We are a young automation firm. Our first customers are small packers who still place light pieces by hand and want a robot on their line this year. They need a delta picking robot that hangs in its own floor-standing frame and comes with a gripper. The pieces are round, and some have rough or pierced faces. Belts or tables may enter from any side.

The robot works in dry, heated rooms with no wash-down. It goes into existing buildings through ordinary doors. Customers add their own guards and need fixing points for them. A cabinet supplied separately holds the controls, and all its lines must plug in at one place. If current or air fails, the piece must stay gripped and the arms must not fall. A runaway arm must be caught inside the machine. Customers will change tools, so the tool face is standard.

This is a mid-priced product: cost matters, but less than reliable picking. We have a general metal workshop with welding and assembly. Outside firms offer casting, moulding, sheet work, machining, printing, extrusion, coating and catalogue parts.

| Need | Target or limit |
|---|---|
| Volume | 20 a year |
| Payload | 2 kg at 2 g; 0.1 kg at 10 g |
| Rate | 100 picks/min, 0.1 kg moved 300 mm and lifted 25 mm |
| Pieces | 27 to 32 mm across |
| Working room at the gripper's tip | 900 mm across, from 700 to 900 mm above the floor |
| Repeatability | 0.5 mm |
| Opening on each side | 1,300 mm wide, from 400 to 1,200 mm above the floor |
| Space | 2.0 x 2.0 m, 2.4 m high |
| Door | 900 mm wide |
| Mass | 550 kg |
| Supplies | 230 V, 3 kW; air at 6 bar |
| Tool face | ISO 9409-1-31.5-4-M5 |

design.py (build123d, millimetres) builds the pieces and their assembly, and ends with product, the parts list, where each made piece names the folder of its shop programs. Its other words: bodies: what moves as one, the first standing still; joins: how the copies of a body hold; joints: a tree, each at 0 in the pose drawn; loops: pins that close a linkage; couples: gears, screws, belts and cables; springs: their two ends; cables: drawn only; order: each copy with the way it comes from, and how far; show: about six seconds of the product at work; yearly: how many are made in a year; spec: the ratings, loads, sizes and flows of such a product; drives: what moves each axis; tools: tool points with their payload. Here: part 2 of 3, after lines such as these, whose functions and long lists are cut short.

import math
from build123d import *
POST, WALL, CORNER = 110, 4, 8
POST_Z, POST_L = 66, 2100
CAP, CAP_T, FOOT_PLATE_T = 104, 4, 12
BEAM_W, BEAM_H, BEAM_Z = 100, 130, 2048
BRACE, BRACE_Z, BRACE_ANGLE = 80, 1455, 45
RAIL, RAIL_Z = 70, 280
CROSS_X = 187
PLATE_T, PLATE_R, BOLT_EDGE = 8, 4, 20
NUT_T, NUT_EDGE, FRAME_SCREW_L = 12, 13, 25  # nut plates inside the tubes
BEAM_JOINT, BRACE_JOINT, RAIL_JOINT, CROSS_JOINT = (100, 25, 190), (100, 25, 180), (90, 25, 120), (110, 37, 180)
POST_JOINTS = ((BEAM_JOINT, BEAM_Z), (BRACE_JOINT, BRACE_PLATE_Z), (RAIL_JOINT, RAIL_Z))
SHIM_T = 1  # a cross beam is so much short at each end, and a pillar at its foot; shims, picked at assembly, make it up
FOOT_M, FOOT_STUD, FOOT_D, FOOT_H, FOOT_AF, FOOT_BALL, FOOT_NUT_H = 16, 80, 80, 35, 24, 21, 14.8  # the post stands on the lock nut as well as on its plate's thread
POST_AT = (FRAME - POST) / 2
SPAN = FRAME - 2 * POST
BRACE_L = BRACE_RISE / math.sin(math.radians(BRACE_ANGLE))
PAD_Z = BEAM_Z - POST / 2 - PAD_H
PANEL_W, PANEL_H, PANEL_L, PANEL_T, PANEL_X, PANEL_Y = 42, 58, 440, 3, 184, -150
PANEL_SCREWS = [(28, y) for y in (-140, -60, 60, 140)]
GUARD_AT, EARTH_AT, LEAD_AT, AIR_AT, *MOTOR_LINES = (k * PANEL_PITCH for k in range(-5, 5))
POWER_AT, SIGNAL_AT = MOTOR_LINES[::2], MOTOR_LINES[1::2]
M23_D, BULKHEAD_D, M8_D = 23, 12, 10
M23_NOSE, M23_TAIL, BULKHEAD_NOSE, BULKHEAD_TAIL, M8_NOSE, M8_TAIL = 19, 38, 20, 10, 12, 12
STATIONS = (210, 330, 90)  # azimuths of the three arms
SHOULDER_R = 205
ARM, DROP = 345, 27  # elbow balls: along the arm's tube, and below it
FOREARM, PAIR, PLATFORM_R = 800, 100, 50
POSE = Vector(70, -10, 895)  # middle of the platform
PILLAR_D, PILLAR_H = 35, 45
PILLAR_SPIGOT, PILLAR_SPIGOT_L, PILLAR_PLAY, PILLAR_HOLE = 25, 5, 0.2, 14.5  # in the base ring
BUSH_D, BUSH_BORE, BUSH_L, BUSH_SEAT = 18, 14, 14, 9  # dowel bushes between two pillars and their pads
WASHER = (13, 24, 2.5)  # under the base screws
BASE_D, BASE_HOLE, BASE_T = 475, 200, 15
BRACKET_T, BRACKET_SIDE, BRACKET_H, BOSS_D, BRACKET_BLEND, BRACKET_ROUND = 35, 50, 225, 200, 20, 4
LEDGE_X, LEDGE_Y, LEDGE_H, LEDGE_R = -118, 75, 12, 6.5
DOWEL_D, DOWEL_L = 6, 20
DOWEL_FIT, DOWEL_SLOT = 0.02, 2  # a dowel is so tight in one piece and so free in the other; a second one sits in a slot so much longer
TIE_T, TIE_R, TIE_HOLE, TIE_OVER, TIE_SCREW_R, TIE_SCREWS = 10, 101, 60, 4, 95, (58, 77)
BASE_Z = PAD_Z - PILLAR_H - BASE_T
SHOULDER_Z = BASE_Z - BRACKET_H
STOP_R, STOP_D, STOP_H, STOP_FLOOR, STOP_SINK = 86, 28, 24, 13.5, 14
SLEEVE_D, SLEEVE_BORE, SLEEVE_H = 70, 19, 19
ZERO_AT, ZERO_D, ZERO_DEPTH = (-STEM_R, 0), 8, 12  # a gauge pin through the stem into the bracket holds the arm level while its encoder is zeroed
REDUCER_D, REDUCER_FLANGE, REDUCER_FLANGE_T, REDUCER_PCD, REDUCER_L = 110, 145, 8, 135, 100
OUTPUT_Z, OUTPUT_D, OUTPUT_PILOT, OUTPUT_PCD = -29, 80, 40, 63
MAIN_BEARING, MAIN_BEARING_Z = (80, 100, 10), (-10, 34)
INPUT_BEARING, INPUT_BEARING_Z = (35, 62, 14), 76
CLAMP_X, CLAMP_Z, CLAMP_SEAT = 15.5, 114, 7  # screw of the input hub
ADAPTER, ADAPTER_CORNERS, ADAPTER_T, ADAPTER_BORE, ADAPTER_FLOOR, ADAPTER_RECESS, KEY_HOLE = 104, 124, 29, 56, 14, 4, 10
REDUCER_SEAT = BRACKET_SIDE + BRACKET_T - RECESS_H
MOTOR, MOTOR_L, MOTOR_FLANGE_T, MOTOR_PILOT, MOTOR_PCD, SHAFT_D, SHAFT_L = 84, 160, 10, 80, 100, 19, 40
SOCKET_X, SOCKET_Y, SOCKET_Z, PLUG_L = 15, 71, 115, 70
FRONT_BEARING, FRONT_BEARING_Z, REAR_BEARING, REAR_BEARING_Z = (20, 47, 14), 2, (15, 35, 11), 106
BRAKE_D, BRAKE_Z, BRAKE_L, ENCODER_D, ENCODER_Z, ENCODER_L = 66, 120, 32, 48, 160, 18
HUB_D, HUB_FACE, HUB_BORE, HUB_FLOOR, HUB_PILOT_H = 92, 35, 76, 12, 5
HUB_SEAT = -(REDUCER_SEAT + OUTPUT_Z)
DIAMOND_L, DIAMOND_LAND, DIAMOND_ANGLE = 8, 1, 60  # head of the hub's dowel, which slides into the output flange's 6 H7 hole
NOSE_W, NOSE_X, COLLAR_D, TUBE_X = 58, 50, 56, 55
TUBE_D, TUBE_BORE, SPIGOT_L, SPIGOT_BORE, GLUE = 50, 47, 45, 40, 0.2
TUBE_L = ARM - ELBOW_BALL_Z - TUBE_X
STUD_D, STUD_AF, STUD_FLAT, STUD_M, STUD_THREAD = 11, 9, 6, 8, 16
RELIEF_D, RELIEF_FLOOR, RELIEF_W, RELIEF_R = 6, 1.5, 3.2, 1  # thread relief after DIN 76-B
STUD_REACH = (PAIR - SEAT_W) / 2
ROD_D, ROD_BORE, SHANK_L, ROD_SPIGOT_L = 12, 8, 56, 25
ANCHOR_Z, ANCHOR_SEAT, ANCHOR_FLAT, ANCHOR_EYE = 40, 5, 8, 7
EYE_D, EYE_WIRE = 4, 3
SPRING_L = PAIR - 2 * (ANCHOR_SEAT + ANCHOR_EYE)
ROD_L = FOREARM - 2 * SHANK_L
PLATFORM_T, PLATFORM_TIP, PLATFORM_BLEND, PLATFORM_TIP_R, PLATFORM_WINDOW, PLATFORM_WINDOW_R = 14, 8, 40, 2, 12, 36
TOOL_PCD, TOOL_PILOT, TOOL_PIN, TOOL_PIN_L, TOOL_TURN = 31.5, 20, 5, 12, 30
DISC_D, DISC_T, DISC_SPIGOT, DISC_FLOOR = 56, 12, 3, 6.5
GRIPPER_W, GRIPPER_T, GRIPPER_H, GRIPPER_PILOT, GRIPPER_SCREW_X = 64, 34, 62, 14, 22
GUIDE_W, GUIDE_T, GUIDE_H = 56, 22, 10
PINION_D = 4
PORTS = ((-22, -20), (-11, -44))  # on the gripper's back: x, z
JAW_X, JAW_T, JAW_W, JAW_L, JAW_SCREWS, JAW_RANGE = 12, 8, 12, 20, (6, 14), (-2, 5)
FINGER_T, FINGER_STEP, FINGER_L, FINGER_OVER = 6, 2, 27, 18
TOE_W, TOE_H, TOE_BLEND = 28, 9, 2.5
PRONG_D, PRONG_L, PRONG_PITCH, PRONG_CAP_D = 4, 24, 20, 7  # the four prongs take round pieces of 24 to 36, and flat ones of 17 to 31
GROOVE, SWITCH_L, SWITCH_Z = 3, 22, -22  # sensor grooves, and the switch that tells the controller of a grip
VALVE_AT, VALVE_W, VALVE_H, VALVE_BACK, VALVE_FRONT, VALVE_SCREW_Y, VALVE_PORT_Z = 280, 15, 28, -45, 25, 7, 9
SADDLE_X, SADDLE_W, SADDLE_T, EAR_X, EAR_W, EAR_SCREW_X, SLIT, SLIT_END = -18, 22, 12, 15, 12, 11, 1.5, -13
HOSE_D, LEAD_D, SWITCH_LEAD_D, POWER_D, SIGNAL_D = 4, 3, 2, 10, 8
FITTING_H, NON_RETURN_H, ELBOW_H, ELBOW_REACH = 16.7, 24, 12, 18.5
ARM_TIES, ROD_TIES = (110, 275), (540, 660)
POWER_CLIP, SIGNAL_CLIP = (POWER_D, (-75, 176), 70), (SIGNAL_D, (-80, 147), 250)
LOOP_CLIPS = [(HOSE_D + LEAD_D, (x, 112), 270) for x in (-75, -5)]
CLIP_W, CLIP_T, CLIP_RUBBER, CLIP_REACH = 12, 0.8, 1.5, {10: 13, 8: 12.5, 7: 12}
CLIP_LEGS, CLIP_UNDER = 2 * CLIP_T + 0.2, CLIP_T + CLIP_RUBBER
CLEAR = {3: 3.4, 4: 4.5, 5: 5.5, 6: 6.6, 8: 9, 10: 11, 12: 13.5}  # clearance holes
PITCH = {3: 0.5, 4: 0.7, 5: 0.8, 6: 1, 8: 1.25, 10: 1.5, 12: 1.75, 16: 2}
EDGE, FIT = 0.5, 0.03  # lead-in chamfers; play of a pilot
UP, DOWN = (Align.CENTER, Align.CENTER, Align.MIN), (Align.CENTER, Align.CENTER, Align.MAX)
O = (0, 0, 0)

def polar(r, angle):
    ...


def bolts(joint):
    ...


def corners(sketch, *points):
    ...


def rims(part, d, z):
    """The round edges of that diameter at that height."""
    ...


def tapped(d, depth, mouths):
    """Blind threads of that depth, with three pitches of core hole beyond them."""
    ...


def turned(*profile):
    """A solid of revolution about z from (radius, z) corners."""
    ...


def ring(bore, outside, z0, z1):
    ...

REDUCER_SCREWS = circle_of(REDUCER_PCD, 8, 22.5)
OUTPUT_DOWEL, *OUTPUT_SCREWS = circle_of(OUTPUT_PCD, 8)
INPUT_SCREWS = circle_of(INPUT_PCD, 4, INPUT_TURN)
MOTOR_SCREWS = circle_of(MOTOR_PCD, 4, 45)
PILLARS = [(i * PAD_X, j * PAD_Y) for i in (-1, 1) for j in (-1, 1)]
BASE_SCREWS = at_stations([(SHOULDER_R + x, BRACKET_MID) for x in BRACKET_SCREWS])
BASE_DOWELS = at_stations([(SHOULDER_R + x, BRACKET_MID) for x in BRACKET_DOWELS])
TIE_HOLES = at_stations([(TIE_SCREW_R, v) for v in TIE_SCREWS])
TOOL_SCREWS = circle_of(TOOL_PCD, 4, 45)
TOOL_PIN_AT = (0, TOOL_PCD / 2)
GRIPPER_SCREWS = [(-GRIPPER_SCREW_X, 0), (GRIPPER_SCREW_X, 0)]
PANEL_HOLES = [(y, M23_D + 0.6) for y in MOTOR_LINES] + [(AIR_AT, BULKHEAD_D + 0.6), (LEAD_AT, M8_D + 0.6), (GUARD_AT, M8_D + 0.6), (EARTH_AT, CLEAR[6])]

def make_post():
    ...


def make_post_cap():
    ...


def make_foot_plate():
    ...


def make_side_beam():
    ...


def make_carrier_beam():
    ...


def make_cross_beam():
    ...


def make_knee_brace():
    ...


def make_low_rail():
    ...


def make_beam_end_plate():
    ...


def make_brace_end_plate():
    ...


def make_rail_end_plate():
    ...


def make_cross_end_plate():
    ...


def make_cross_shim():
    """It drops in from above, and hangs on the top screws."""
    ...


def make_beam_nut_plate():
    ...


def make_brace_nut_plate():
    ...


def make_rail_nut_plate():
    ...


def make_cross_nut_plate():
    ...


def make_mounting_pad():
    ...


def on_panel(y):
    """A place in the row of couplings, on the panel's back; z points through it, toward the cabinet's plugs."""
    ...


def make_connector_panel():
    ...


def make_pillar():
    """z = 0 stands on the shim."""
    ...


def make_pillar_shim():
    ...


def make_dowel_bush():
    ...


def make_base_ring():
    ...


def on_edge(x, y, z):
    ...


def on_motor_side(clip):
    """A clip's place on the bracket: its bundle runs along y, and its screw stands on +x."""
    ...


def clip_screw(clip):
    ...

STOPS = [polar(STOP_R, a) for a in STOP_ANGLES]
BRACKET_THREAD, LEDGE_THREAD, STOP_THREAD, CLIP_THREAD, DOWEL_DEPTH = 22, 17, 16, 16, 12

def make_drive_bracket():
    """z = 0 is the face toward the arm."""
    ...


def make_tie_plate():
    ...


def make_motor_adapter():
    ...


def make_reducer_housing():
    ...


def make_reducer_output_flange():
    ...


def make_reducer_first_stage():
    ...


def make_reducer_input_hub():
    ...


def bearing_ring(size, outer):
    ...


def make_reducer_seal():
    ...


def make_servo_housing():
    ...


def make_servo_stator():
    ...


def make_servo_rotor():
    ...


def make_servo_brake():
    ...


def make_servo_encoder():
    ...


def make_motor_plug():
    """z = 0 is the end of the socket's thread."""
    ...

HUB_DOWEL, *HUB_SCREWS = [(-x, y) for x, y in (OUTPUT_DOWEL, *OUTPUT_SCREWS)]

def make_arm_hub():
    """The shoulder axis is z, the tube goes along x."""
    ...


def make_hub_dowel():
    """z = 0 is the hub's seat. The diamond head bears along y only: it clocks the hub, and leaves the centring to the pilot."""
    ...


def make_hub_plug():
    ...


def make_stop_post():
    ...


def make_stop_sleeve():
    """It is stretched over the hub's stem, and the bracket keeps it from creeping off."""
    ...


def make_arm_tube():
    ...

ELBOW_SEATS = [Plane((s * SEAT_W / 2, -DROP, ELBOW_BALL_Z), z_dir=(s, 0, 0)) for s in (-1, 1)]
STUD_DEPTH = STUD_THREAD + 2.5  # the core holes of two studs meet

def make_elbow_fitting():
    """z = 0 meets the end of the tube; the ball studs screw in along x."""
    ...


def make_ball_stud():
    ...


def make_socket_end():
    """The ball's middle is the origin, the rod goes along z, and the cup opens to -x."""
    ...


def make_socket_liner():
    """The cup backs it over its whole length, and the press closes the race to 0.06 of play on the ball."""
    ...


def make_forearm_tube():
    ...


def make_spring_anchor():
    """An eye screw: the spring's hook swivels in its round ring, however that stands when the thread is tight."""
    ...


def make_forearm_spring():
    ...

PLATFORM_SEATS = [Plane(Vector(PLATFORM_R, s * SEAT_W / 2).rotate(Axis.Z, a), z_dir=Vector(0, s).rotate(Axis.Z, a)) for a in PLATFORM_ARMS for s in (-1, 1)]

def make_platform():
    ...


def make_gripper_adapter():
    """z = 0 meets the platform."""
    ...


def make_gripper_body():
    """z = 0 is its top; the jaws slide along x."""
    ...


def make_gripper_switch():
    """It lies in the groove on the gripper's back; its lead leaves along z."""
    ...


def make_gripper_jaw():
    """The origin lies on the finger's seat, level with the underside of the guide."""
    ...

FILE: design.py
def make_gripper_pinion():
    with BuildPart() as pinion:
        add(turned((0, -3.05), (PINION_D / 2, -3.05), (PINION_D / 2, -0.05), (1.47, -0.05), (1.47, 5), (PINION_D / 2, 5), (PINION_D / 2, 6), (0, 6)))
    return pinion.part


def finger_outline():
    """x across the jaw, y up from the jaw's end."""
    with BuildSketch() as outline:
        Rectangle(JAW_W, FINGER_OVER, align=(Align.CENTER, Align.MIN))
        Rectangle(TOE_W, TOE_H, align=(Align.CENTER, Align.MAX))
        fillet(corners(outline, (-JAW_W / 2, 0), (JAW_W / 2, 0)), TOE_BLEND)
    return outline.sketch


PRONGS = [((FINGER_T - FINGER_STEP) / 2, s * PRONG_PITCH / 2) for s in (-1, 1)]


def make_finger():
    """x runs outward from the jaw; the toe hooks under the jaw's end and carries two prongs."""
    with BuildPart() as finger:
        extrude(Plane.YZ.offset(-FINGER_STEP) * finger_outline(), amount=FINGER_STEP + FINGER_T, dir=(1, 0, 0))
        Box(FINGER_STEP, TOE_W, FINGER_OVER, align=(Align.MAX, Align.CENTER, Align.MIN), mode=Mode.SUBTRACT)
        with Locations([Plane((0, 0, JAW_L - z), z_dir=(1, 0, 0)) for z in JAW_SCREWS]):
            Hole(CLEAR[3] / 2)
        with Locations(PRONGS):
            Hole((PRONG_D - DOWEL_FIT) / 2)
    return finger.part


def make_prong_cap():
    """Its round tip leads it past a piece that lies a little aside."""
    with BuildPart() as cap:
        Cylinder(PRONG_CAP_D / 2, FINGER_L - TOE_H, align=DOWN)
        fillet(rims(cap, PRONG_CAP_D, TOE_H - FINGER_L), PRONG_CAP_D / 2 - EDGE)
        Cylinder((PRONG_D + GLUE / 2) / 2, PRONG_L - TOE_H, align=DOWN, mode=Mode.SUBTRACT)
    return cap.part


# ---------------------------------------------------------------- valve and hoses
def saddle_outline():
    with BuildSketch() as outline:
        Polygon((SADDLE_X, -SADDLE_W / 2), (0, -SADDLE_W / 2), (ROD_D / 2 + 1, -EAR_W / 2), (EAR_X, -EAR_W / 2), (EAR_X, EAR_W / 2), (ROD_D / 2 + 1, EAR_W / 2), (0, SADDLE_W / 2), (SADDLE_X, SADDLE_W / 2), align=None)
        fillet(corners(outline, *[(ROD_D / 2 + 1, s * EAR_W / 2) for s in (-1, 1)]), 3.5)
    return outline.sketch


SADDLE_THREAD = 11


def make_valve_clamp():
    with BuildPart() as clamp:
        extrude(saddle_outline(), amount=SADDLE_T / 2, both=True)
        Hole(ROD_D / 2)
        with Locations((SLIT_END, 0, 0)):  # the slit runs on behind the bore, so that the halves can close
            Box(EAR_X - SLIT_END, SLIT, SADDLE_T, align=(Align.MIN, Align.CENTER, Align.CENTER), mode=Mode.SUBTRACT)
        with Locations(on_edge(EAR_SCREW_X, 0, 0)):
            Cylinder(CLEAR[3] / 2, EAR_W, align=UP, mode=Mode.SUBTRACT)
            Cylinder(3 / 2, EAR_W, align=DOWN, mode=Mode.SUBTRACT)
        add(tapped(3, SADDLE_THREAD, [Plane((SADDLE_X, s * VALVE_SCREW_Y, 0), z_dir=(-1, 0, 0)) for s in (-1, 1)]), mode=Mode.SUBTRACT)
    return clamp.part


VALVE_OUTLETS = [on_edge(0, VALVE_H / 2, s * VALVE_PORT_Z) for s in (-1, 1)]
VALVE_INLET, *VALVE_EXHAUSTS = [Plane((0, -VALVE_H / 2, z), z_dir=(0, -1, 0)) for z in (0, -16, 16)]


def make_solenoid_valve():
    with BuildPart() as valve:
        with Locations((0, 0, -VALVE_FRONT)):
            Box(VALVE_W, VALVE_H, 2 * VALVE_FRONT, align=UP)
            Box(VALVE_W - 2, VALVE_H - 4, -VALVE_BACK - VALVE_FRONT, align=DOWN)  # the two coils
        with Locations([Plane((0, s * VALVE_SCREW_Y, 0), z_dir=(1, 0, 0)) for s in (-1, 1)]):
            Hole(CLEAR[3] / 2)
        with Locations(*VALVE_OUTLETS, VALVE_INLET, *VALVE_EXHAUSTS):
            Cylinder(5 / 2, 4.8, align=DOWN, mode=Mode.SUBTRACT)
    return valve.part


def straight_fitting(height):
    with BuildPart() as fitting:
        with BuildSketch():
            RegularPolygon(5, 6, major_radius=False)
        extrude(amount=4)
        add(turned((1.25, -4), (2.5, -4), (2.5, 0), (4.9, 0), (4.9, height - 2.2), (3, height - 2.2), (3, height - 1.1), (4, height - 1.1), (4, height), (1.25, height)))
        Hole(1.25)
        with Locations((0, 0, height)):
            Cylinder(HOSE_D / 2 + 0.1, FITTING_H - 2, align=DOWN, mode=Mode.SUBTRACT)
    return fitting.part


def make_push_in_fitting():
    return straight_fitting(FITTING_H)


def make_non_return_fitting():
    return straight_fitting(NON_RETURN_H)


def make_push_in_elbow():
    with BuildPart() as elbow:
        with BuildSketch():
            RegularPolygon(4, 6, major_radius=False)
        extrude(amount=4)
        add(turned((0, -4), (2.5, -4), (2.5, 0), (3.9, 0), (3.9, 4), (4.5, 4), (4.5, ELBOW_H), (0, ELBOW_H)))
        with Locations(Plane((-5.2, 0, ELBOW_H), z_dir=(1, 0, 0))):
            Cylinder(5.2, ELBOW_REACH + 3, align=UP)
            Cylinder(4, ELBOW_REACH + 5.2, align=UP)
        with Locations(Plane((-1.5, 0, ELBOW_H), z_dir=(1, 0, 0))):
            Cylinder(HOSE_D / 2 + 0.1, 2 * ELBOW_REACH, align=UP, mode=Mode.SUBTRACT)
        with Locations((0, 0, ELBOW_H)):
            Cylinder(1.25, 2 * ELBOW_H, align=DOWN, mode=Mode.SUBTRACT)
    return elbow.part


def make_silencer():
    with BuildPart() as silencer:
        with BuildSketch():
            RegularPolygon(4, 6, major_radius=False)
        extrude(amount=4)
        add(turned((0, -4), (2.5, -4), (2.5, 0), (3.5, 0), (3.5, 18), (0, 18)))
    return silencer.part


def cable_tie(d):
    """Closed round a tube of that diameter, with the hose and the valve's lead lying on its +y side."""
    bundle, strap = (0, d / 2 + HOSE_D / 2 + 2), 1.2
    with BuildPart() as tie:
        for grow, mode in ((strap, Mode.ADD), (0, Mode.SUBTRACT)):
            r, top = d / 2 + grow, HOSE_D / 2 + 2 + grow
            lean = math.degrees(math.asin((r - top) / bundle[1]))
            x, y = polar(1, lean)
            with BuildSketch():
                Circle(r)
                with Locations(bundle):
                    Circle(top)
                Polygon((r * x, r * y), (top * x, bundle[1] + top * y), (-top * x, bundle[1] + top * y), (-r * x, r * y), align=None)
            extrude(amount=1.8, both=True, mode=mode)
        with Locations((0, bundle[1] + HOSE_D / 2 + 2 + 2.4, 0)):
            Box(6.4, 4.6, 6.2)
    return tie.part


def clip_band(d):
    """The steel of a P-clip for a bundle of that diameter."""
    r, bend, end = d / 2 + CLIP_RUBBER + CLIP_T / 2, 1.5 + CLIP_T / 2, CLIP_REACH[d] + CLIP_W / 2
    middle, upper = d / 2 + CLIP_UNDER, CLIP_LEGS - CLIP_T / 2
    fall = math.degrees(math.asin((middle - upper - bend) / (r + bend)))
    knee = polar(r + bend, fall)[0]
    with BuildPart() as band:
        with BuildLine(Plane.XZ) as path:
            Line((end, CLIP_T / 2), (0, CLIP_T / 2))
            CenterArc((0, middle), r, -90, -270 - fall)
            CenterArc((knee, upper + bend), bend, 180 - fall, 90 + fall)
            Line((knee, upper), (end, upper))
        with BuildSketch(Plane((end, 0, CLIP_T / 2), (0, 1, 0), (-1, 0, 0))):
            Rectangle(CLIP_W, CLIP_T)
        sweep(path=path.line)
        with Locations((CLIP_REACH[d], 0)):
            Hole(CLEAR[5] / 2)
        fillet(band.edges().filter_by(Axis.Z).group_by(Axis.X)[-1], 0.4 * CLIP_W)
    return band.part


def clip_liner(d):
    """The rubber channel that grips the band's edges."""
    with BuildPart() as liner:
        with BuildSketch(Plane.YZ) as channel:
            with Locations((0, (CLIP_UNDER - CLIP_T) / 2)):
                Rectangle(CLIP_W + 2.4, CLIP_UNDER + CLIP_T)
            with Locations((0, CLIP_T / 2)):
                Rectangle(CLIP_W + 0.1, CLIP_T + 0.1, mode=Mode.SUBTRACT)
            Rectangle(CLIP_W - 4, CLIP_T, align=(Align.CENTER, Align.MAX), mode=Mode.SUBTRACT)
        extrude(amount=d / 2)
        revolve(channel.sketch, axis=Axis((0, 0, d / 2 + CLIP_UNDER), (0, 1, 0)), revolution_arc=275)
        split(bisect_by=Plane.XY)
    return liner.part


def bulkhead(d, nose, tail):
    """A coupling that goes into the panel from behind, so that a cable is changed with both its ends on."""
    with BuildPart() as coupling:
        add(turned((0, -tail), (0.45 * d, -tail), (0.45 * d, -3), (d / 2 + 3, -3), (d / 2 + 3, 0), (d / 2, 0), (d / 2, nose), (0.35 * d, nose), (0.35 * d, nose / 2), (0, nose / 2)))
    return coupling.part


def make_air_bulkhead():
    with BuildPart() as coupling:
        add(bulkhead(BULKHEAD_D, BULKHEAD_NOSE, BULKHEAD_TAIL))
        Hole(HOSE_D / 2 + 0.1)
    return coupling.part


# ---------------------------------------------------------------- standard parts
def nut(d, flats, height):
    with BuildPart() as part:
        with BuildSketch():
            RegularPolygon(flats / 2, 6, major_radius=False)
            Circle(d / 2, mode=Mode.SUBTRACT)
        extrude(amount=height)
    return part.part


def make_base_washer():
    bore, outside, thickness = WASHER
    with BuildPart() as washer:
        add(ring(bore, outside, 0, thickness))
    return washer.part


def cap_screw(d, length):
    head, key = {3: (5.5, 2.5), 4: (7, 3), 5: (8.5, 4), 6: (10, 5), 8: (13, 6), 10: (16, 8), 12: (18, 10)}[d]
    with BuildPart() as screw:
        add(turned((0, -length), (d / 2, -length), (d / 2, 0), (head / 2, 0), (head / 2, 0.9 * d), (head / 2 - 0.1 * d, d), (0, d)))
        with BuildSketch(Plane.XY.offset(d)):
            RegularPolygon(key / 2, 6, major_radius=False)
        extrude(amount=-0.55 * d, mode=Mode.SUBTRACT)
    return screw.part


def make_brace_bolt():
    with BuildPart() as bolt:
        with BuildSketch():
            RegularPolygon(8, 6, major_radius=False, rotation=30)
        extrude(amount=6.4)
        Cylinder(10 / 2, FRAME_SCREW_L, align=DOWN)
    return bolt.part


def dowel(d, length):
    with BuildPart() as pin:
        Cylinder(d / 2, length, align=UP)
        chamfer(pin.edges().filter_by(GeomType.CIRCLE), EDGE)
    return pin.part


FOOT_BALL_Z = 3 + FOOT_BALL / 2 - FOOT_H


def make_foot_stud():
    with BuildPart() as stud:
        Cylinder(FOOT_M / 2, FOOT_STUD, align=UP)
        with BuildSketch():
            RegularPolygon(FOOT_AF / 2, 6, major_radius=False)
        extrude(amount=-9)
        with Locations((0, 0, FOOT_BALL_Z)):
            Sphere(FOOT_BALL / 2)
            Cylinder(6, -FOOT_BALL_Z, align=UP)
    return stud.part


def make_foot_base():
    top = FOOT_BALL_Z + 5
    with BuildPart() as base:
        add(turned((0, -FOOT_H), (FOOT_D / 2, -FOOT_H), (FOOT_D / 2, 5 - FOOT_H), (18, top - 4), (15, top), (0, top)))
        with Locations((0, 0, FOOT_BALL_Z)):
            Sphere(FOOT_BALL / 2 + 0.1, mode=Mode.SUBTRACT)
    return base.part


# ---------------------------------------------------------------- places
def arm_angle(station, platform):
    """The tube's angle above the level that puts the platform's middle there."""
    u, v, z = (platform - Vector(0, 0, SHOULDER_Z)).rotate(Axis.Z, -station)
    u += PLATFORM_R - SHOULDER_R
    crank, far = math.hypot(ARM, DROP), math.hypot(u, z)
    bend = math.acos((crank**2 + far**2 + v**2 - FOREARM**2) / (2 * crank * far))
    return math.degrees(math.atan2(z, u) + bend + math.atan2(DROP, ARM))


def place(origin, x, z):
    return Plane(origin, x, z).location


def point(where, x=0, y=0, z=0):
    return [round(c, 4) for c in (where * Pos(x, y, z)).position]


def way(where, x=0, y=0, z=1):
    return [round(c, 6) for c in ((where * Pos(x, y, z)).position - where.position).normalized()]


FLIP, TO_X = Rot(0, 180, 0), Rot(0, 90, 0)
SIDES = [Rot(0, 0, 90 * k) for k in range(4)]  # front, right, rear, left
POSTS = [side * Pos(-POST_AT, -POST_AT, POST_Z) for side in SIDES]
POST_FACES = [side * place((s * SPAN / 2, -POST_AT, 0), (0, -s, 0), (-s, 0, 0)) for side in SIDES for s in (-1, 1)]
BEAM_ENDS, BRACE_ENDS, RAIL_ENDS = ([face * Pos(0, z, 0) for face in POST_FACES] for _, z in POST_JOINTS)
CROSS_ENDS = [place((i * CROSS_X, j * (POST_AT - BEAM_W / 2), BEAM_Z), (0, 0, 1), (0, -j, 0)) for i in (-1, 1) for j in (-1, 1)]
CROSS_PLATES = [end * Pos(0, 0, SHIM_T) for end in CROSS_ENDS]
BRACES = [face * Pos(0, BRACE_Z, PLATE_T) * place((0, 0, 0), (0, 0, 1), (-1, 0, 0)) * Rot(0, 0, BRACE_ANGLE) * Pos(BRACE_L / 2, 0, 0) for face in POST_FACES]
INSIDE = Pos(0, 0, -WALL - NUT_T)
FRAME_SCREWS = [end * Pos(*p, PLATE_T) for ends, holes in ((BEAM_ENDS, bolts(BEAM_JOINT)), (BRACE_ENDS, bolts(BRACE_JOINT)[:3]), (RAIL_ENDS, bolts(RAIL_JOINT)), (CROSS_PLATES, bolts(CROSS_JOINT))) for end in ends for p in holes]
BRACE_BOLTS = [end * Pos(*p, PLATE_T) for end in BRACE_ENDS for p in bolts(BRACE_JOINT)[3:]]  # hexagon heads, as no key fits in the angle over the brace
PANEL = Pos(PANEL_X, PANEL_Y, BEAM_Z + POST / 2)
COUPLINGS = {y: PANEL * on_panel(y).location for y, _ in PANEL_HOLES}
NUT_SIDE = Pos(0, 0, PANEL_T)

ANGLES = [arm_angle(a, POSE) for a in STATIONS]
SHOULDERS = [Rot(0, 0, a) * place((SHOULDER_R, 0, SHOULDER_Z), (1, 0, 0), (0, -1, 0)) for a in STATIONS]  # x outward, y up, z away from the motor
BRACKETS = [s * Pos(0, 0, -BRACKET_SIDE) for s in SHOULDERS]
POWER_CLIPS_AT, SIGNAL_CLIPS_AT = ([b * on_motor_side(clip) for b in BRACKETS] for clip in (POWER_CLIP, SIGNAL_CLIP))
LOOP_CLIPS_AT = [BRACKETS[0] * on_motor_side(clip) for clip in LOOP_CLIPS]
CLIP_SCREWS = [b * clip_screw(clip) for clip in (POWER_CLIP, SIGNAL_CLIP) for b in BRACKETS] + [BRACKETS[0] * clip_screw(clip) for clip in LOOP_CLIPS]
REDUCERS = [s * FLIP * Pos(0, 0, REDUCER_SEAT) for s in SHOULDERS]
ADAPTERS = [r * Pos(0, 0, REDUCER_L) for r in REDUCERS]
MOTORS = [a * Pos(0, 0, ADAPTER_T) for a in ADAPTERS]
ARMS = [s * Rot(0, 0, angle) for s, angle in zip(SHOULDERS, ANGLES)]
OUTPUTS = [a * FLIP * Pos(0, 0, REDUCER_SEAT) for a in ARMS]
ELBOWS = [a * Pos(TUBE_X + TUBE_L, 0, 0) * TO_X for a in ARMS]
PLATFORM = Pos(POSE) * Rot(0, 0, TOOL_TURN)
ON_SEAT = Pos(0, 0, STUD_REACH) * FLIP
ELBOW_STUDS = [e * seat.location * ON_SEAT for e in ELBOWS for seat in ELBOW_SEATS]
PLATFORM_STUDS = [PLATFORM * seat.location * ON_SEAT for seat in PLATFORM_SEATS]


def socket(stud, other):
    """A rod end on this ball, with its rod toward the other one."""
    along, outward = (other.position - stud.position).normalized(), -Vector(way(stud))
    return place(stud.position, outward - along * outward.dot(along), along)


UPPER_ENDS = [socket(a, b) for a, b in zip(ELBOW_STUDS, PLATFORM_STUDS)]
LOWER_ENDS = [socket(b, a) for a, b in zip(ELBOW_STUDS, PLATFORM_STUDS)]
ENDS = UPPER_ENDS + LOWER_ENDS
ANCHORS = [e * Pos(-ANCHOR_SEAT, 0, ANCHOR_Z) * Rot(0, -90, 0) for e in ENDS]
EYES = [Vector(point(a, z=ANCHOR_EYE)) for a in ANCHORS]
DISC = PLATFORM * Pos(0, 0, -PLATFORM_T / 2)
GRIPPER = DISC * Pos(0, 0, -DISC_T)
JAWS = [GRIPPER * Rot(0, 0, a) * Pos(JAW_X, 0, -GRIPPER_H - GUIDE_H) for a in (0, 180)]
FINGERS = [j * Pos(0, 0, -JAW_L) for j in JAWS]
SWITCH = GRIPPER * place((0, GRIPPER_T / 2, SWITCH_Z), (0, 0, 1), (0, 1, 0))
GRIPPER_ELBOWS = [GRIPPER * place((x, GRIPPER_T / 2, z), (0, 0, 1), (0, 1, 0)) for x, z in PORTS]
HOSE_ROD = LOWER_ENDS[1]  # x outward, y over the rod, z toward the elbow
SADDLE = HOSE_ROD * Pos(0, 0, VALVE_AT)
VALVE = SADDLE * Pos(SADDLE_X - VALVE_W / 2, 0, 0)
*VALVE_FITTINGS, NON_RETURN = [VALVE * port.location for port in (*VALVE_OUTLETS, VALVE_INLET)]

if __name__ == "__main__":
    post, post_cap, foot_plate, foot_stud, foot_base = make_post(), make_post_cap(), make_foot_plate(), make_foot_stud(), make_foot_base()
    carrier_beam, side_beam, cross_beam, brace, rail, pad = make_carrier_beam(), make_side_beam(), make_cross_beam(), make_knee_brace(), make_low_rail(), make_mounting_pad()
    beam_plate, brace_plate, rail_plate, cross_plate = make_beam_end_plate(), make_brace_end_plate(), make_rail_end_plate(), make_cross_end_plate()
    beam_nuts, brace_nuts, rail_nuts, cross_nuts = make_beam_nut_plate(), make_brace_nut_plate(), make_rail_nut_plate(), make_cross_nut_plate()
    pillar, bracket, stop_post, stop_sleeve, adapter = make_pillar(), make_drive_bracket(), make_stop_post(), make_stop_sleeve(), make_motor_adapter()
    reducer, output, stage, input_hub, seal = make_reducer_housing(), make_reducer_output_flange(), make_reducer_first_stage(), make_reducer_input_hub(), make_reducer_seal()
    servo, stator, rotor, brake, encoder, motor_plug = make_servo_housing(), make_servo_stator(), make_servo_rotor(), make_servo_brake(), make_servo_encoder(), make_motor_plug()
    main_rings, input_rings, front_rings, rear_rings = ([bearing_ring(size, outer) for outer in (False, True)] for size in (MAIN_BEARING, INPUT_BEARING, FRONT_BEARING, REAR_BEARING))
    hub, hub_dowel, hub_plug, arm_tube, elbow, stud = make_arm_hub(), make_hub_dowel(), make_hub_plug(), make_arm_tube(), make_elbow_fitting(), make_ball_stud()
    rod_end, liner, rod_tube, anchor, spring = make_socket_end(), make_socket_liner(), make_forearm_tube(), make_spring_anchor(), make_forearm_spring()
    jaw, finger, fitting, air_elbow, silencer = make_gripper_jaw(), make_finger(), make_push_in_fitting(), make_push_in_elbow(), make_silencer()
    arm_tie, rod_tie, m23, m23_nut = cable_tie(TUBE_D), cable_tie(ROD_D), bulkhead(M23_D, M23_NOSE, M23_TAIL), nut(M23_D, 27, 4)
    m3x12, m3x25, m4x8, m5x16, m5x25, m6x25, m8x30, m8x35, m10x25, m12x90 = (cap_screw(*size) for size in ((3, 12), (3, 25), (4, 8), (5, 16), (5, 25), (6, 25), (8, 30), (8, 35), (10, FRAME_SCREW_L), (12, 90)))
    brace_bolt, foot_nut, pin = make_brace_bolt(), nut(FOOT_M, FOOT_AF, FOOT_NUT_H), dowel(DOWEL_D, DOWEL_L)
    cross_shim, pillar_shim, bush, washer, prong, prong_cap = make_cross_shim(), make_pillar_shim(), make_dowel_bush(), make_base_washer(), dowel(PRONG_D, PRONG_L), make_prong_cap()
    power_clip, signal_clip, loop_clip = ((clip_band(d), clip_liner(d)) for d, *_ in (POWER_CLIP, SIGNAL_CLIP, LOOP_CLIPS[0]))
    assembly = Compound(children=[
        *[p * post for p in POSTS],  # Post
        *[p * Pos(0, 0, POST_L) * post_cap for p in POSTS],  # Post cap
        *[p * Pos(0, 0, -FOOT_PLATE_T) * foot_plate for p in POSTS],  # Foot plate
        *[p * Pos(0, 0, FOOT_H - POST_Z) * foot_stud for p in POSTS],  # Levelling foot stud
        *[p * Pos(0, 0, FOOT_H - POST_Z) * foot_base for p in POSTS],  # Levelling foot base
        *[p * Pos(0, 0, -FOOT_PLATE_T - FOOT_NUT_H) * foot_nut for p in POSTS],  # Foot lock nut
        *[side * Pos(0, -POST_AT, BEAM_Z) * carrier_beam for side in SIDES[::2]],  # Carrier beam
        *[side * Pos(0, -POST_AT, BEAM_Z) * side_beam for side in SIDES[1::2]],  # Side beam
        *[Pos(s * CROSS_X, 0, BEAM_Z) * Rot(0, 0, 90) * cross_beam for s in (-1, 1)],  # Cross beam
        *[p * brace for p in BRACES],  # Knee brace
        *[side * Pos(0, -POST_AT, RAIL_Z) * rail for side in SIDES],  # Low rail
        *[p * beam_plate for p in BEAM_ENDS],  # Beam end plate
        *[p * brace_plate for p in BRACE_ENDS],  # Brace end plate
        *[p * rail_plate for p in RAIL_ENDS],  # Rail end plate
        *[p * cross_plate for p in CROSS_PLATES],  # Cross end plate
        *[p * cross_shim for p in CROSS_ENDS],  # Cross shim
        *[p * INSIDE * beam_nuts for p in BEAM_ENDS],  # Beam nut plate
        *[p * INSIDE * brace_nuts for p in BRACE_ENDS],  # Brace nut plate
        *[p * INSIDE * rail_nuts for p in RAIL_ENDS],  # Rail nut plate
        *[p * INSIDE * cross_nuts for p in CROSS_ENDS],  # Cross nut plate
        *[p * m10x25 for p in FRAME_SCREWS],  # Frame screw
        *[p * brace_bolt for p in BRACE_BOLTS],  # Brace bolt
        *[Pos(*p, PAD_Z) * pad for p in PILLARS],  # Mounting pad
        *[Pos(*p, BASE_Z + BASE_T + SHIM_T) * pillar for p in PILLARS],  # Pillar
        *[Pos(*p, BASE_Z + BASE_T) * pillar_shim for p in PILLARS],  # Pillar shim
        *[Pos(*p, PAD_Z - BUSH_L / 2) * bush for p in PILLARS[:2]],  # Dowel bush
        *[Pos(*p, BASE_Z) * FLIP * washer for p in PILLARS],  # Base washer
        *[Pos(*p, BASE_Z - WASHER[2]) * FLIP * m12x90 for p in PILLARS],  # Base screw
        Pos(0, 0, BASE_Z) * make_base_ring(),  # Base ring-1
        *[p * bracket for p in BRACKETS],  # Drive bracket
        *[Pos(*p, BASE_Z + BASE_T) * m8x35 for p in BASE_SCREWS],  # Bracket screw
        *[Pos(*p, BASE_Z - DOWEL_DEPTH) * pin for p in BASE_DOWELS],  # Bracket dowel

        Pos(0, 0, SHOULDER_Z + LEDGE_Y) * make_tie_plate(),  # Tie plate-1
        *[Pos(*p, SHOULDER_Z + LEDGE_Y + TIE_T) * m5x25 for p in TIE_HOLES],  # Tie screw
        *[b * Pos(*p) * stop_post for b in BRACKETS for p in STOPS],  # Stop post
        *[a * Pos(*ZERO_AT, HUB_SEAT) * stop_sleeve for a in ARMS],  # Stop sleeve
        *[b * Pos(*p, STOP_FLOOR) * m8x30 for b in BRACKETS for p in STOPS],  # Stop screw
        *[r * reducer for r in REDUCERS],  # Reducer housing
        *[o * output for o in OUTPUTS],  # Reducer output flange
        *[r * stage for r in REDUCERS],  # Reducer first stage
        *[r * input_hub for r in REDUCERS],  # Reducer input hub
        *[r * Pos(0, 0, BRACKET_SIDE - REDUCER_SEAT) * seal for r in REDUCERS],  # Reducer seal
        *[r * Pos(0, 0, z) * main_rings[0] for r in REDUCERS for z in MAIN_BEARING_Z],  # Output bearing inner ring
        *[r * Pos(0, 0, z) * main_rings[1] for r in REDUCERS for z in MAIN_BEARING_Z],  # Output bearing outer ring
        *[r * Pos(0, 0, INPUT_BEARING_Z) * input_rings[0] for r in REDUCERS],  # Input bearing inner ring
        *[r * Pos(0, 0, INPUT_BEARING_Z) * input_rings[1] for r in REDUCERS],  # Input bearing outer ring
        *[r * on_edge(CLAMP_X, CLAMP_SEAT, CLAMP_Z).location * m5x16 for r in REDUCERS],  # Hub clamp screw
        *[r * Pos(*p, REDUCER_FLANGE_T) * m5x25 for r in REDUCERS for p in REDUCER_SCREWS],  # Reducer screw
        *[a * adapter for a in ADAPTERS],  # Motor adapter
        *[a * Pos(*p, ADAPTER_FLOOR) * m6x25 for a in ADAPTERS for p in INPUT_SCREWS],  # Adapter screw
        *[m * servo for m in MOTORS],  # Servo housing
        *[m * stator for m in MOTORS],  # Servo stator
        *[m * rotor for m in MOTORS],  # Servo rotor
        *[m * Pos(0, 0, FRONT_BEARING_Z) * front_rings[0] for m in MOTORS],  # Front bearing inner ring
        *[m * Pos(0, 0, FRONT_BEARING_Z) * front_rings[1] for m in MOTORS],  # Front bearing outer ring
        *[m * Pos(0, 0, REAR_BEARING_Z) * rear_rings[0] for m in MOTORS],  # Rear bearing inner ring
        *[m * Pos(0, 0, REAR_BEARING_Z) * rear_rings[1] for m in MOTORS],  # Rear bearing outer ring
        *[m * Pos(0, 0, BRAKE_Z) * brake for m in MOTORS],  # Servo brake
        *[m * Pos(0, 0, ENCODER_Z) * encoder for m in MOTORS],  # Servo encoder
        *[m * Pos(*p, MOTOR_FLANGE_T) * m6x25 for m in MOTORS for p in MOTOR_SCREWS],  # Motor screw
        *[m * Pos(-SOCKET_X, SOCKET_Y, SOCKET_Z - 10) * motor_plug for m in MOTORS],  # Power plug
        *[m * Pos(SOCKET_X, SOCKET_Y, SOCKET_Z - 10) * motor_plug for m in MOTORS],  # Encoder plug
        *[a * hub for a in ARMS],  # Arm hub
        *[a * Pos(*HUB_DOWEL, HUB_SEAT) * hub_dowel for a in ARMS],  # Hub dowel
        *[a * Pos(*p, HUB_SEAT + HUB_FLOOR) * m6x25 for a in ARMS for p in HUB_SCREWS],  # Hub screw
        *[a * Pos(0, 0, HUB_FACE) * hub_plug for a in ARMS],  # Hub plug
        *[a * Pos(TUBE_X, 0, 0) * TO_X * arm_tube for a in ARMS],  # Arm tube
        *[e * elbow for e in ELBOWS],  # Elbow fitting
        *[s * stud for s in ELBOW_STUDS + PLATFORM_STUDS],  # Ball stud
        *[e * rod_end for e in ENDS],  # Socket end
        *[e * TO_X * liner for e in ENDS],  # Socket liner
        *[e * Pos(0, 0, SHANK_L) * rod_tube for e in UPPER_ENDS],  # Forearm tube
        *[a * anchor for a in ANCHORS],  # Spring anchor
        *[Plane((a + b) / 2, z_dir=b - a).location * Pos(0, 0, -SPRING_L / 2) * spring for a, b in zip(EYES[::2], EYES[1::2])],  # Forearm spring
        PLATFORM * make_platform(),  # Platform-1
        DISC * make_gripper_adapter(),  # Gripper adapter-1
        DISC * Pos(*TOOL_PIN_AT, -TOOL_PIN_L / 2) * dowel(TOOL_PIN, TOOL_PIN_L),  # Tool dowel-1
        *[DISC * Pos(*p, -DISC_FLOOR) * FLIP * m5x16 for p in TOOL_SCREWS],  # Tool screw
        GRIPPER * make_gripper_body(),  # Gripper body-1
        *[GRIPPER * Pos(*p, DISC_FLOOR) * m5x16 for p in GRIPPER_SCREWS],  # Gripper screw
        GRIPPER * Pos(0, 0, -GRIPPER_H) * make_gripper_pinion(),  # Gripper pinion-1
        SWITCH * make_gripper_switch(),  # Gripper switch-1
        *[j * jaw for j in JAWS],  # Gripper jaw
        *[f * finger for f in FINGERS],  # Finger
        *[f * Pos(*p, -PRONG_L) * prong for f in FINGERS for p in PRONGS],  # Prong
        *[f * Pos(*p, -TOE_H) * prong_cap for f in FINGERS for p in PRONGS],  # Prong cap
        *[j * Pos(FINGER_T, 0, -z) * TO_X * m3x12 for j in JAWS for z in JAW_SCREWS],  # Finger screw
        *[e * air_elbow for e in GRIPPER_ELBOWS],  # Push-in elbow
        SADDLE * make_valve_clamp(),  # Valve clamp-1
        SADDLE * on_edge(EAR_SCREW_X, EAR_W / 2, 0).location * m3x12,  # Valve clamp screw-1
        VALVE * make_solenoid_valve(),  # Solenoid valve-1
        *[VALVE * Pos(-VALVE_W / 2, s * VALVE_SCREW_Y, 0) * Rot(0, -90, 0) * m3x25 for s in (-1, 1)],  # Valve screw
        *[f * fitting for f in VALVE_FITTINGS],  # Push-in fitting
        NON_RETURN * make_non_return_fitting(),  # Non-return fitting-1
        *[VALVE * port.location * silencer for port in VALVE_EXHAUSTS],  # Silencer
        *[ARMS[0] * Pos(x, 0, 0) * TO_X * arm_tie for x in ARM_TIES],  # Arm cable tie
        *[HOSE_ROD * Pos(0, 0, z) * rod_tie for z in ROD_TIES],  # Forearm cable tie
        *[p * power_clip[0] for p in POWER_CLIPS_AT],  # Power clip
        *[p * power_clip[1] for p in POWER_CLIPS_AT],  # Power clip liner
        *[p * signal_clip[0] for p in SIGNAL_CLIPS_AT],  # Encoder clip
        *[p * signal_clip[1] for p in SIGNAL_CLIPS_AT],  # Encoder clip liner
        *[p * loop_clip[0] for p in LOOP_CLIPS_AT],  # Loop clip
        *[p * loop_clip[1] for p in LOOP_CLIPS_AT],  # Loop clip liner
        *[p * Pos(0, 0, CLIP_LEGS) * m5x16 for p in CLIP_SCREWS],  # Clip screw
        PANEL * make_connector_panel(),  # Connector panel-1
        *[PANEL * Pos(*p, PANEL_T) * m4x8 for p in PANEL_SCREWS],  # Panel screw
        *[COUPLINGS[y] * m23 for y in POWER_AT],  # Power connector
        *[COUPLINGS[y] * m23 for y in SIGNAL_AT],  # Encoder connector
        *[COUPLINGS[y] * NUT_SIDE * m23_nut for y in MOTOR_LINES],  # Connector nut
        COUPLINGS[AIR_AT] * make_air_bulkhead(),  # Air bulkhead-1
        COUPLINGS[AIR_AT] * NUT_SIDE * nut(BULKHEAD_D, 14, 4),  # Bulkhead nut-1
        COUPLINGS[LEAD_AT] * bulkhead(M8_D, M8_NOSE, M8_TAIL),  # Valve connector-1
        COUPLINGS[GUARD_AT] * bulkhead(M8_D, M8_NOSE, M8_TAIL),  # Guard connector-1
        *[COUPLINGS[y] * NUT_SIDE * nut(M8_D, 12, 3) for y in (LEAD_AT, GUARD_AT)],  # Small connector nut
        COUPLINGS[EARTH_AT] * FLIP * cap_screw(6, 20),  # Earth screw-1
        *[COUPLINGS[EARTH_AT] * NUT_SIDE * Pos(0, 0, k * 5.2) * nut(6, 10, 5.2) for k in range(2)],  # Earth nut
    ])


# ---------------------------------------------------------------- product
def n(name, *numbers):
    return [f"{name}-{k}" for k in numbers]


def of(name, k, each):
    """The copies of a piece that belong to the k-th of several like groups, counted from 1."""
    return n(name, *range((k - 1) * each + 1, k * each + 1))


def thread(d, start, end, male=False, pitch=None):
    return {"male": male, "d": d, "pitch": pitch or PITCH[d], "from": list(start), "to": list(end)}


def seat_threads(seats, d, depth):
    return [thread(d, point(s.location), point(s.location, z=-depth)) for s in seats]


def made(name, material, finish, **more):
    return {name: {"folder": name.lower().replace(" ", "_"), "material": material, "finish": finish, **more}}


def bought(name, what, material, finish, grams, *threads, **more):
    return {name: {"bought": what, "material": material, "finish": finish, "grams": grams, **({"threads": list(threads)} if threads else {}), **more}}


STEEL, ALUMINIUM, GRAPHITE, MATT = "mild steel S235", "aluminium 6061-T6", "#383a41 paint", "aluminium"
REDUCER = "planetary reducer, flange size 110, two stages, 20:1, 270 N m, 3 arcmin, output bearings for 430 N m of tilt"
SERVO = "AC servo motor, 84 frame, 230 V, 1 kW, 3.2 N m, 3000 rpm, with 24 V holding brake, 17-bit multi-turn absolute encoder and thermal protector in the winding"
PARALLEL_GRIPPER = "pneumatic parallel gripper, double-acting air cylinder of bore 25, 6 bar, 65 N a jaw, jaws kept in step by rack and pinion, with a magnetic switch for 24 V"
FOOT = "levelling foot M16 x 80, base 80, 800 kg"
PIECES = {}
for name in ("Post", "Post cap", "Foot plate", "Carrier beam", "Side beam", "Cross beam", "Knee brace", "Low rail", "Mounting pad", *(f"{a} {b} plate" for a in ("Beam", "Brace", "Rail", "Cross") for b in ("end", "nut"))):
    PIECES |= made(name, STEEL, GRAPHITE)
PIECES["Foot plate"]["threads"] = [thread(FOOT_M, O, (0, 0, FOOT_PLATE_T))]
for name in ("Pillar", "Stop post", "Base ring", "Drive bracket", "Tie plate", "Motor adapter", "Arm hub", "Gripper adapter", "Finger", "Valve clamp"):
    PIECES |= made(name, ALUMINIUM, MATT)
for name, size in {"Frame screw": "M10x25", "Base screw": "M12x90", "Bracket screw": "M8x35", "Tie screw": "M5x25", "Reducer screw": "M5x25", "Hub clamp screw": "M5x16", "Adapter screw": "M6x25", "Motor screw": "M6x25", "Hub screw": "M6x25", "Tool screw": "M5x16", "Gripper screw": "M5x16", "Finger screw": "M3x12", "Valve clamp screw": "M3x12", "Valve screw": "M3x25", "Panel screw": "M4x8", "Earth screw": "M6x20", "Stop screw": "M8x30", "Clip screw": "M5x16"}.items():
    PIECES[name] = {"bought": f"ISO4762 {size}", "finish": "zinc steel"}
for name, unit, inner, outer in (("Output", REDUCER, 62, 89), ("Input", REDUCER, 50, 100), ("Front", SERVO, 35, 70), ("Rear", SERVO, 15, 30)):
    PIECES |= bought(f"{name} bearing inner ring", unit, "bearing steel", "ground steel", inner) | bought(f"{name} bearing outer ring", unit, "bearing steel", "ground steel", outer)
PIECES |= bought("Bracket dowel", "hardened dowel pin 6 m6 x 20, steel, ISO 8734", "hardened steel, 60 HRC", "ground steel", 4.4)
PIECES |= bought("Hub dowel", f"hardened locating dowel pin, shank {DOWEL_D} m6 x {HUB_FLOOR}, diamond head {DOWEL_D} f7 x {DIAMOND_L}, steel", "hardened steel, 60 HRC", "ground steel", 3.6)
for name, kind in (("Power", "6 pins and earth, 630 V, 30 A"), ("Encoder", "12 pins, shielded")):
    PIECES |= bought(f"{name} plug", f"M23 keyed cable plug, {kind}", "zinc", "nickel", 95, thread(M23_D, O, (0, 0, 9), pitch=1))
    PIECES |= bought(f"{name} connector", f"M23 keyed panel connector, rear mounting, with cable gland, {kind}", "zinc", "nickel", 85, thread(M23_D, O, (0, 0, M23_NOSE), True, 1))
for name, (d, *_), band, rubber in (("Power", POWER_CLIP, 5.4, 1.1), ("Encoder", SIGNAL_CLIP, 4.9, 0.9), ("Loop", LOOP_CLIPS[0], 4.7, 0.8)):
    unit = f"P-clip {d} mm, band {CLIP_W} wide, rubber-lined steel, M5"
    PIECES |= bought(f"{name} clip", unit, "steel", "zinc steel", band) | bought(f"{name} clip liner", unit, "rubber", "black rubber", rubber)
for piece in (
    made("Connector panel", "stainless steel 304", "stainless steel"),
    made("Cross shim", "stainless steel 304", "stainless steel"),
    made("Elbow fitting", ALUMINIUM, MATT, threads=seat_threads(ELBOW_SEATS, STUD_M, STUD_DEPTH)),
    made("Platform", ALUMINIUM, MATT, threads=seat_threads(PLATFORM_SEATS, STUD_M, STUD_DEPTH)),
    made("Ball stud", "stainless steel 420", "stainless steel", threads=[thread(STUD_M, (0, 0, STUD_REACH + RELIEF_W), (0, 0, STUD_REACH + STUD_THREAD), True)]),
    made("Socket end", "aluminium 7075-T6", MATT),
    made("Socket liner", "acetal (POM)", "white plastic"),
    made("Forearm spring", "stainless steel 304", "stainless steel"),
    {"Brace bolt": {"bought": "ISO4017 M10x25", "finish": "zinc steel"}, "Foot lock nut": {"bought": "ISO4032 M16", "finish": "zinc steel"}, "Earth nut": {"bought": "ISO4032 M6", "finish": "zinc steel"}},
    {"Base washer": {"bought": "ISO7089 M12", "finish": "zinc steel"}},
    bought("Pillar shim", f"shim ring {PILLAR_SPIGOT} x {PILLAR_D} x {SHIM_T}, stainless, DIN 988", "stainless steel", "stainless steel", 3.7),
    bought("Dowel bush", f"hollow dowel pin {BUSH_D} m6 x {BUSH_L}, bore {BUSH_BORE}, hardened and ground steel", "hardened steel, 60 HRC", "ground steel", 11),
    bought("Levelling foot stud", FOOT, "zinc steel", "zinc steel", 189, thread(FOOT_M, O, (0, 0, FOOT_STUD), True)),
    bought("Levelling foot base", FOOT, "pa6", "#c4bd3a plastic", 30),
    bought("Stop sleeve", f"polyurethane buffer tube {SLEEVE_D} x {SLEEVE_BORE}, 95 Shore A, cut to {SLEEVE_H}", "polyurethane rubber", "#b9b4a2 plastic", 81),
    bought("Reducer housing", REDUCER, "steel", "stainless steel", 4100, *[thread(6, (*p, REDUCER_L), (*p, REDUCER_L - 14)) for p in INPUT_SCREWS]),
    bought("Reducer output flange", REDUCER, "steel", "ground steel", 2000, *[thread(6, (*p, OUTPUT_Z), (*p, OUTPUT_Z + 16)) for p in OUTPUT_SCREWS]),
    bought("Reducer first stage", REDUCER, "steel", "ground steel", 700),
    bought("Reducer input hub", REDUCER, "steel", "ground steel", 420, thread(5, (CLAMP_X, -SLIT / 2, CLAMP_Z), (CLAMP_X, -16, CLAMP_Z))),
    bought("Reducer seal", REDUCER, "rubber", "black rubber", 62),
    bought("Servo housing", SERVO, "aluminium", "#1b1b1e paint", 1250, *[thread(M23_D, (s * SOCKET_X, SOCKET_Y, SOCKET_Z), (s * SOCKET_X, SOCKET_Y, SOCKET_Z - 10), True, 1) for s in (-1, 1)]),
    bought("Servo stator", SERVO, "electrical steel and copper", "copper", 1500),
    bought("Servo rotor", SERVO, "steel", "ground steel", 1000),
    bought("Servo brake", SERVO, "steel", "blackened steel", 600),
    bought("Servo encoder", SERVO, "aluminium", "black plastic", 80),
    bought("Hub plug", "ribbed sealing plug for a 76 bore, TPE", "TPE", "black plastic", 24),
    bought("Arm tube", f"carbon fibre tube, roll wrapped, 50 x 47, cut to {TUBE_L}", "carbon fibre", "#141416 paint", 97),
    bought("Forearm tube", f"carbon fibre tube, pultruded, 130 GPa, {ROD_D} x {ROD_BORE}, cut to {ROD_L}", "carbon fibre", "#141416 paint", 67),
    bought("Spring anchor", f"eye screw M4 x 8, round ring of {EYE_D} inside and {EYE_WIRE} thick, stainless", "stainless steel", "stainless steel", 2.3, thread(4, O, (0, 0, -8), True)),
    bought("Tool dowel", "hardened dowel pin 5 m6 x 12, steel, ISO 8734", "hardened steel, 60 HRC", "ground steel", 1.8),
    bought("Gripper body", PARALLEL_GRIPPER, "aluminium", "aluminium", 380, *[thread(5, (*p, 0), (*p, -12)) for p in GRIPPER_SCREWS], *seat_threads([on_edge(x, GRIPPER_T / 2, z) for x, z in PORTS], 5, 6)),
    bought("Gripper pinion", PARALLEL_GRIPPER, "steel", "ground steel", 0.6),
    bought("Gripper switch", PARALLEL_GRIPPER, "pbt", "black plastic", 0.5),
    bought("Prong", f"hardened dowel pin {PRONG_D} m6 x {PRONG_L}, steel, ISO 8734", "hardened steel, 60 HRC", "ground steel", 2.4),
    bought("Prong cap", f"round rubber end cap for a {PRONG_D} rod, {PRONG_CAP_D} x {FINGER_L - TOE_H}, NBR, 60 Shore A", "rubber NBR", "#b5302a plastic", 0.6),
    bought("Gripper jaw", PARALLEL_GRIPPER, "stainless steel", "stainless steel", 28, *[thread(3, (0, 0, -z), (-JAW_T, 0, -z)) for z in JAW_SCREWS]),
    bought("Solenoid valve", "pneumatic solenoid valve 5/2, bistable, both coils at one end, 15 wide, M5, 24 V DC, 1 W, with terminal cap", "aluminium", "#b8b8b8 plastic", 60, *seat_threads([*VALVE_OUTLETS, VALVE_INLET, *VALVE_EXHAUSTS], 5, 4.8)),
    bought("Push-in fitting", "push-in pneumatic fitting M5, 4 mm tube, straight, 10 bar", "brass", "nickel", 7.7, thread(5, O, (0, 0, -4), True)),
    bought("Non-return fitting", "push-in pneumatic fitting M5, 4 mm tube, straight, non-return, 10 bar", "brass", "nickel", 11, thread(5, O, (0, 0, -4), True)),
    bought("Push-in elbow", "push-in elbow M5, 4 mm tube, swivelling, 10 bar", "pbt", "#b8b8b8 plastic", 5.3, thread(5, O, (0, 0, -4), True)),
    bought("Silencer", "pneumatic silencer M5", "polyethylene", "white plastic", 2, thread(5, O, (0, 0, -4), True)),
    bought("Arm cable tie", "cable tie 3.6 x 300, nylon, 180 N", "pa66", "black plastic", 1.4, flexible=True),
    bought("Forearm cable tie", "cable tie 3.6 x 140, nylon, 180 N", "pa66", "black plastic", 0.7, flexible=True),
    bought("Connector nut", "panel nut M23 x 1", "brass", "nickel", 7, thread(M23_D, O, (0, 0, 4), pitch=1)),
    bought("Air bulkhead", "push-in bulkhead union M12 x 1, 4 mm tube, 10 bar", "brass", "nickel", 22, thread(BULKHEAD_D, O, (0, 0, BULKHEAD_NOSE), True, 1)),
    bought("Bulkhead nut", "panel nut M12 x 1", "brass", "nickel", 1.9, thread(BULKHEAD_D, O, (0, 0, 4), pitch=1)),
    bought("Valve connector", "M8 panel plug, rear mounting, with cable gland, 5 pins, 30 V, 3 A", "brass", "nickel", 8, thread(M8_D, O, (0, 0, M8_NOSE), True, 0.75)),
    bought("Guard connector", "M8 panel feed-through, rear mounting, 4 pins, 30 V, 3 A", "brass", "nickel", 8, thread(M8_D, O, (0, 0, M8_NOSE), True, 0.75)),
    bought("Small connector nut", "panel nut M10 x 0.75", "brass", "nickel", 1, thread(M8_D, O, (0, 0, 3), pitch=0.75)),
):
    PIECES |= piece

BODIES, JOINS, JOINTS, LOOPS, COUPLES, DRIVES, SPRINGS, CABLES, ORDER = {"frame": ["Post-1"]}, [], [], [], [], [], [], [], []
ABOVE, BELOW = [0, 0, 1], [0, 0, -1]


def put(copies, direction=None, travel=40, **more):
    return {"put": copies, **({"from": direction, "travel": travel} if direction else {}), **more}


def back(direction):
    return [-c for c in direction]


# The frame: MAG fillet welds at the end plates, braces and pads, plug welds at the nut plates, all in jigs that hold the plates by their holes.
# Each weldment is coated, with its threads and screw seats masked, before feet or screws go in; the feet stand in the posts' groups
for k, post_at in enumerate(POSTS, 1):
    plates = [n(f"{kind} nut plate", 2 * k - 1, (2 * k - 3) % 8 + 1) for kind in ("Rail", "Brace", "Beam")]
    JOINS += [[copy, f"Post-{k}", "weld"] for copy in (*sum(plates, []), f"Post cap-{k}", f"Foot plate-{k}")]
    ORDER += [{"group": f"post {k}", "steps": [
        put(n("Post", k)), *[put(pair, ABOVE, POST_L) for pair in plates], put(n("Post cap", k), ABOVE), put(n("Foot plate", k), BELOW),
        put(n("Foot lock nut", k), BELOW), put([f"Levelling foot stud-{k}", f"Levelling foot base-{k}"], BELOW, 90)]}]
BEAMS = ["Carrier beam-1", "Side beam-1", "Carrier beam-2", "Side beam-2"]
for k, (side, beam) in enumerate(zip(SIDES, BEAMS), 1):
    top, low = [put([beam])], [put(n("Low rail", k))]
    for i in {1: (1, 3), 3: (2, 4)}.get(k, ()):
        JOINS += [[f"Cross nut plate-{i}", beam, "weld"]]
        top += [put(n("Cross nut plate", i), [-1 if i < 3 else 1, 0, 0], SPAN / 2)]
    for i in (2 * k - 1, 2 * k):
        outward = back(way(POST_FACES[i - 1]))
        JOINS += [[f"Beam end plate-{i}", beam, "weld"], [f"Knee brace-{i}", beam, "weld"], [f"Brace end plate-{i}", f"Knee brace-{i}", "weld"], [f"Rail end plate-{i}", f"Low rail-{k}", "weld"]]
        top += [put(n("Beam end plate", i), outward), put(n("Knee brace", i), BELOW), put(n("Brace end plate", i), outward)]
        low += [put(n("Rail end plate", i), outward)]
    ORDER += [{"group": f"top {k}", "steps": top}, {"group": f"rail {k}", "steps": low}]
for k in (1, 2):
    JOINS += [[copy, f"Cross beam-{k}", "weld"] for copy in of("Cross end plate", k, 2) + of("Mounting pad", k, 2)]
    ORDER += [{"group": f"cross {k}", "steps": [put(n("Cross beam", k)), put(n("Cross end plate", 2 * k - 1), [0, -1, 0]), put(n("Cross end plate", 2 * k), [0, 1, 0]), put(of("Mounting pad", k, 2), BELOW)]}]


def bolted(i):
    """The screws in one side of a post."""
    face, out = POST_FACES[i - 1], FRAME_SCREW_L + 1
    return [put(of("Frame screw", i, 6) + of("Frame screw", 16 + i, 3) + of("Frame screw", 12 + i, 6), way(face), out),
            *[put([bolt], path=[[out * c for c in way(face)], [120 * c for c in way(face, s, 0, 0)]]) for bolt, s in zip(of("Brace bolt", i, 3), (1, -1, 1))]]


def side_on(i):
    """A rail and a beam go end on against one side of a post."""
    return [put([f"@{name} {(i + 1) // 2}"], way(POST_FACES[i - 1]), 150) for name in ("rail", "top")] + bolted(i)


# No member goes between two standing posts: each post comes against the members' ends, the last one into their corner.
ORDER += [put(["@post 1"]), *side_on(1), *side_on(8), put(["@post 2"], [1, 0, 0], 150), *bolted(2), *side_on(3),
          put(["@post 4"], [0, 1, 0], 150), *bolted(7), *side_on(6), put(["@post 3"], [1, 1, 0], 150), *bolted(4), *bolted(5)]
# The cross beams are lowered in with play and shimmed; their screws are tightened only when the head's screws have all been started.
for k in (1, 2):
    ORDER += [put([f"@cross {k}"], ABOVE, 200), put(of("Cross shim", k, 2), ABOVE, 130), *[put(of("Frame screw", 20 + i, 6), way(CROSS_ENDS[i - 1]), FRAME_SCREW_L + 1) for i in (2 * k - 1, 2 * k)]]

# The head with its three drives. Every screw of head, arms and tool is set with thread lock.
# The dowels place each bracket on the ring; the tie plate comes last, rises between the brackets and is turned onto their ledges.
HEAD = [put(["Base ring-1"])]
for k in (1, 2, 3):
    ORDER += [{"group": f"bracket {k}", "steps": [put(n("Drive bracket", k)), put(of("Bracket dowel", k, 2), ABOVE)]}]
    HEAD += [put([f"@bracket {k}"], BELOW), put(of("Bracket screw", k, 3), ABOVE)]
HEAD += [put(["Tie plate-1"], BELOW, 200, turn={"at": [0, 0, SHOULDER_Z], "axis": ABOVE, "angle": 45}), put(of("Tie screw", 1, 6), ABOVE)]
# The dowel is pressed into the bare hub, down to an anvil that stands in the hollow and backs the floor; the ram holds its lands along the screw circle.
# An arm is bonded in a jig that holds the hub by its seat, pilot and dowel, and the elbow fitting by its two stud seats: it sets length and twist.
FITTING_ARMS = []
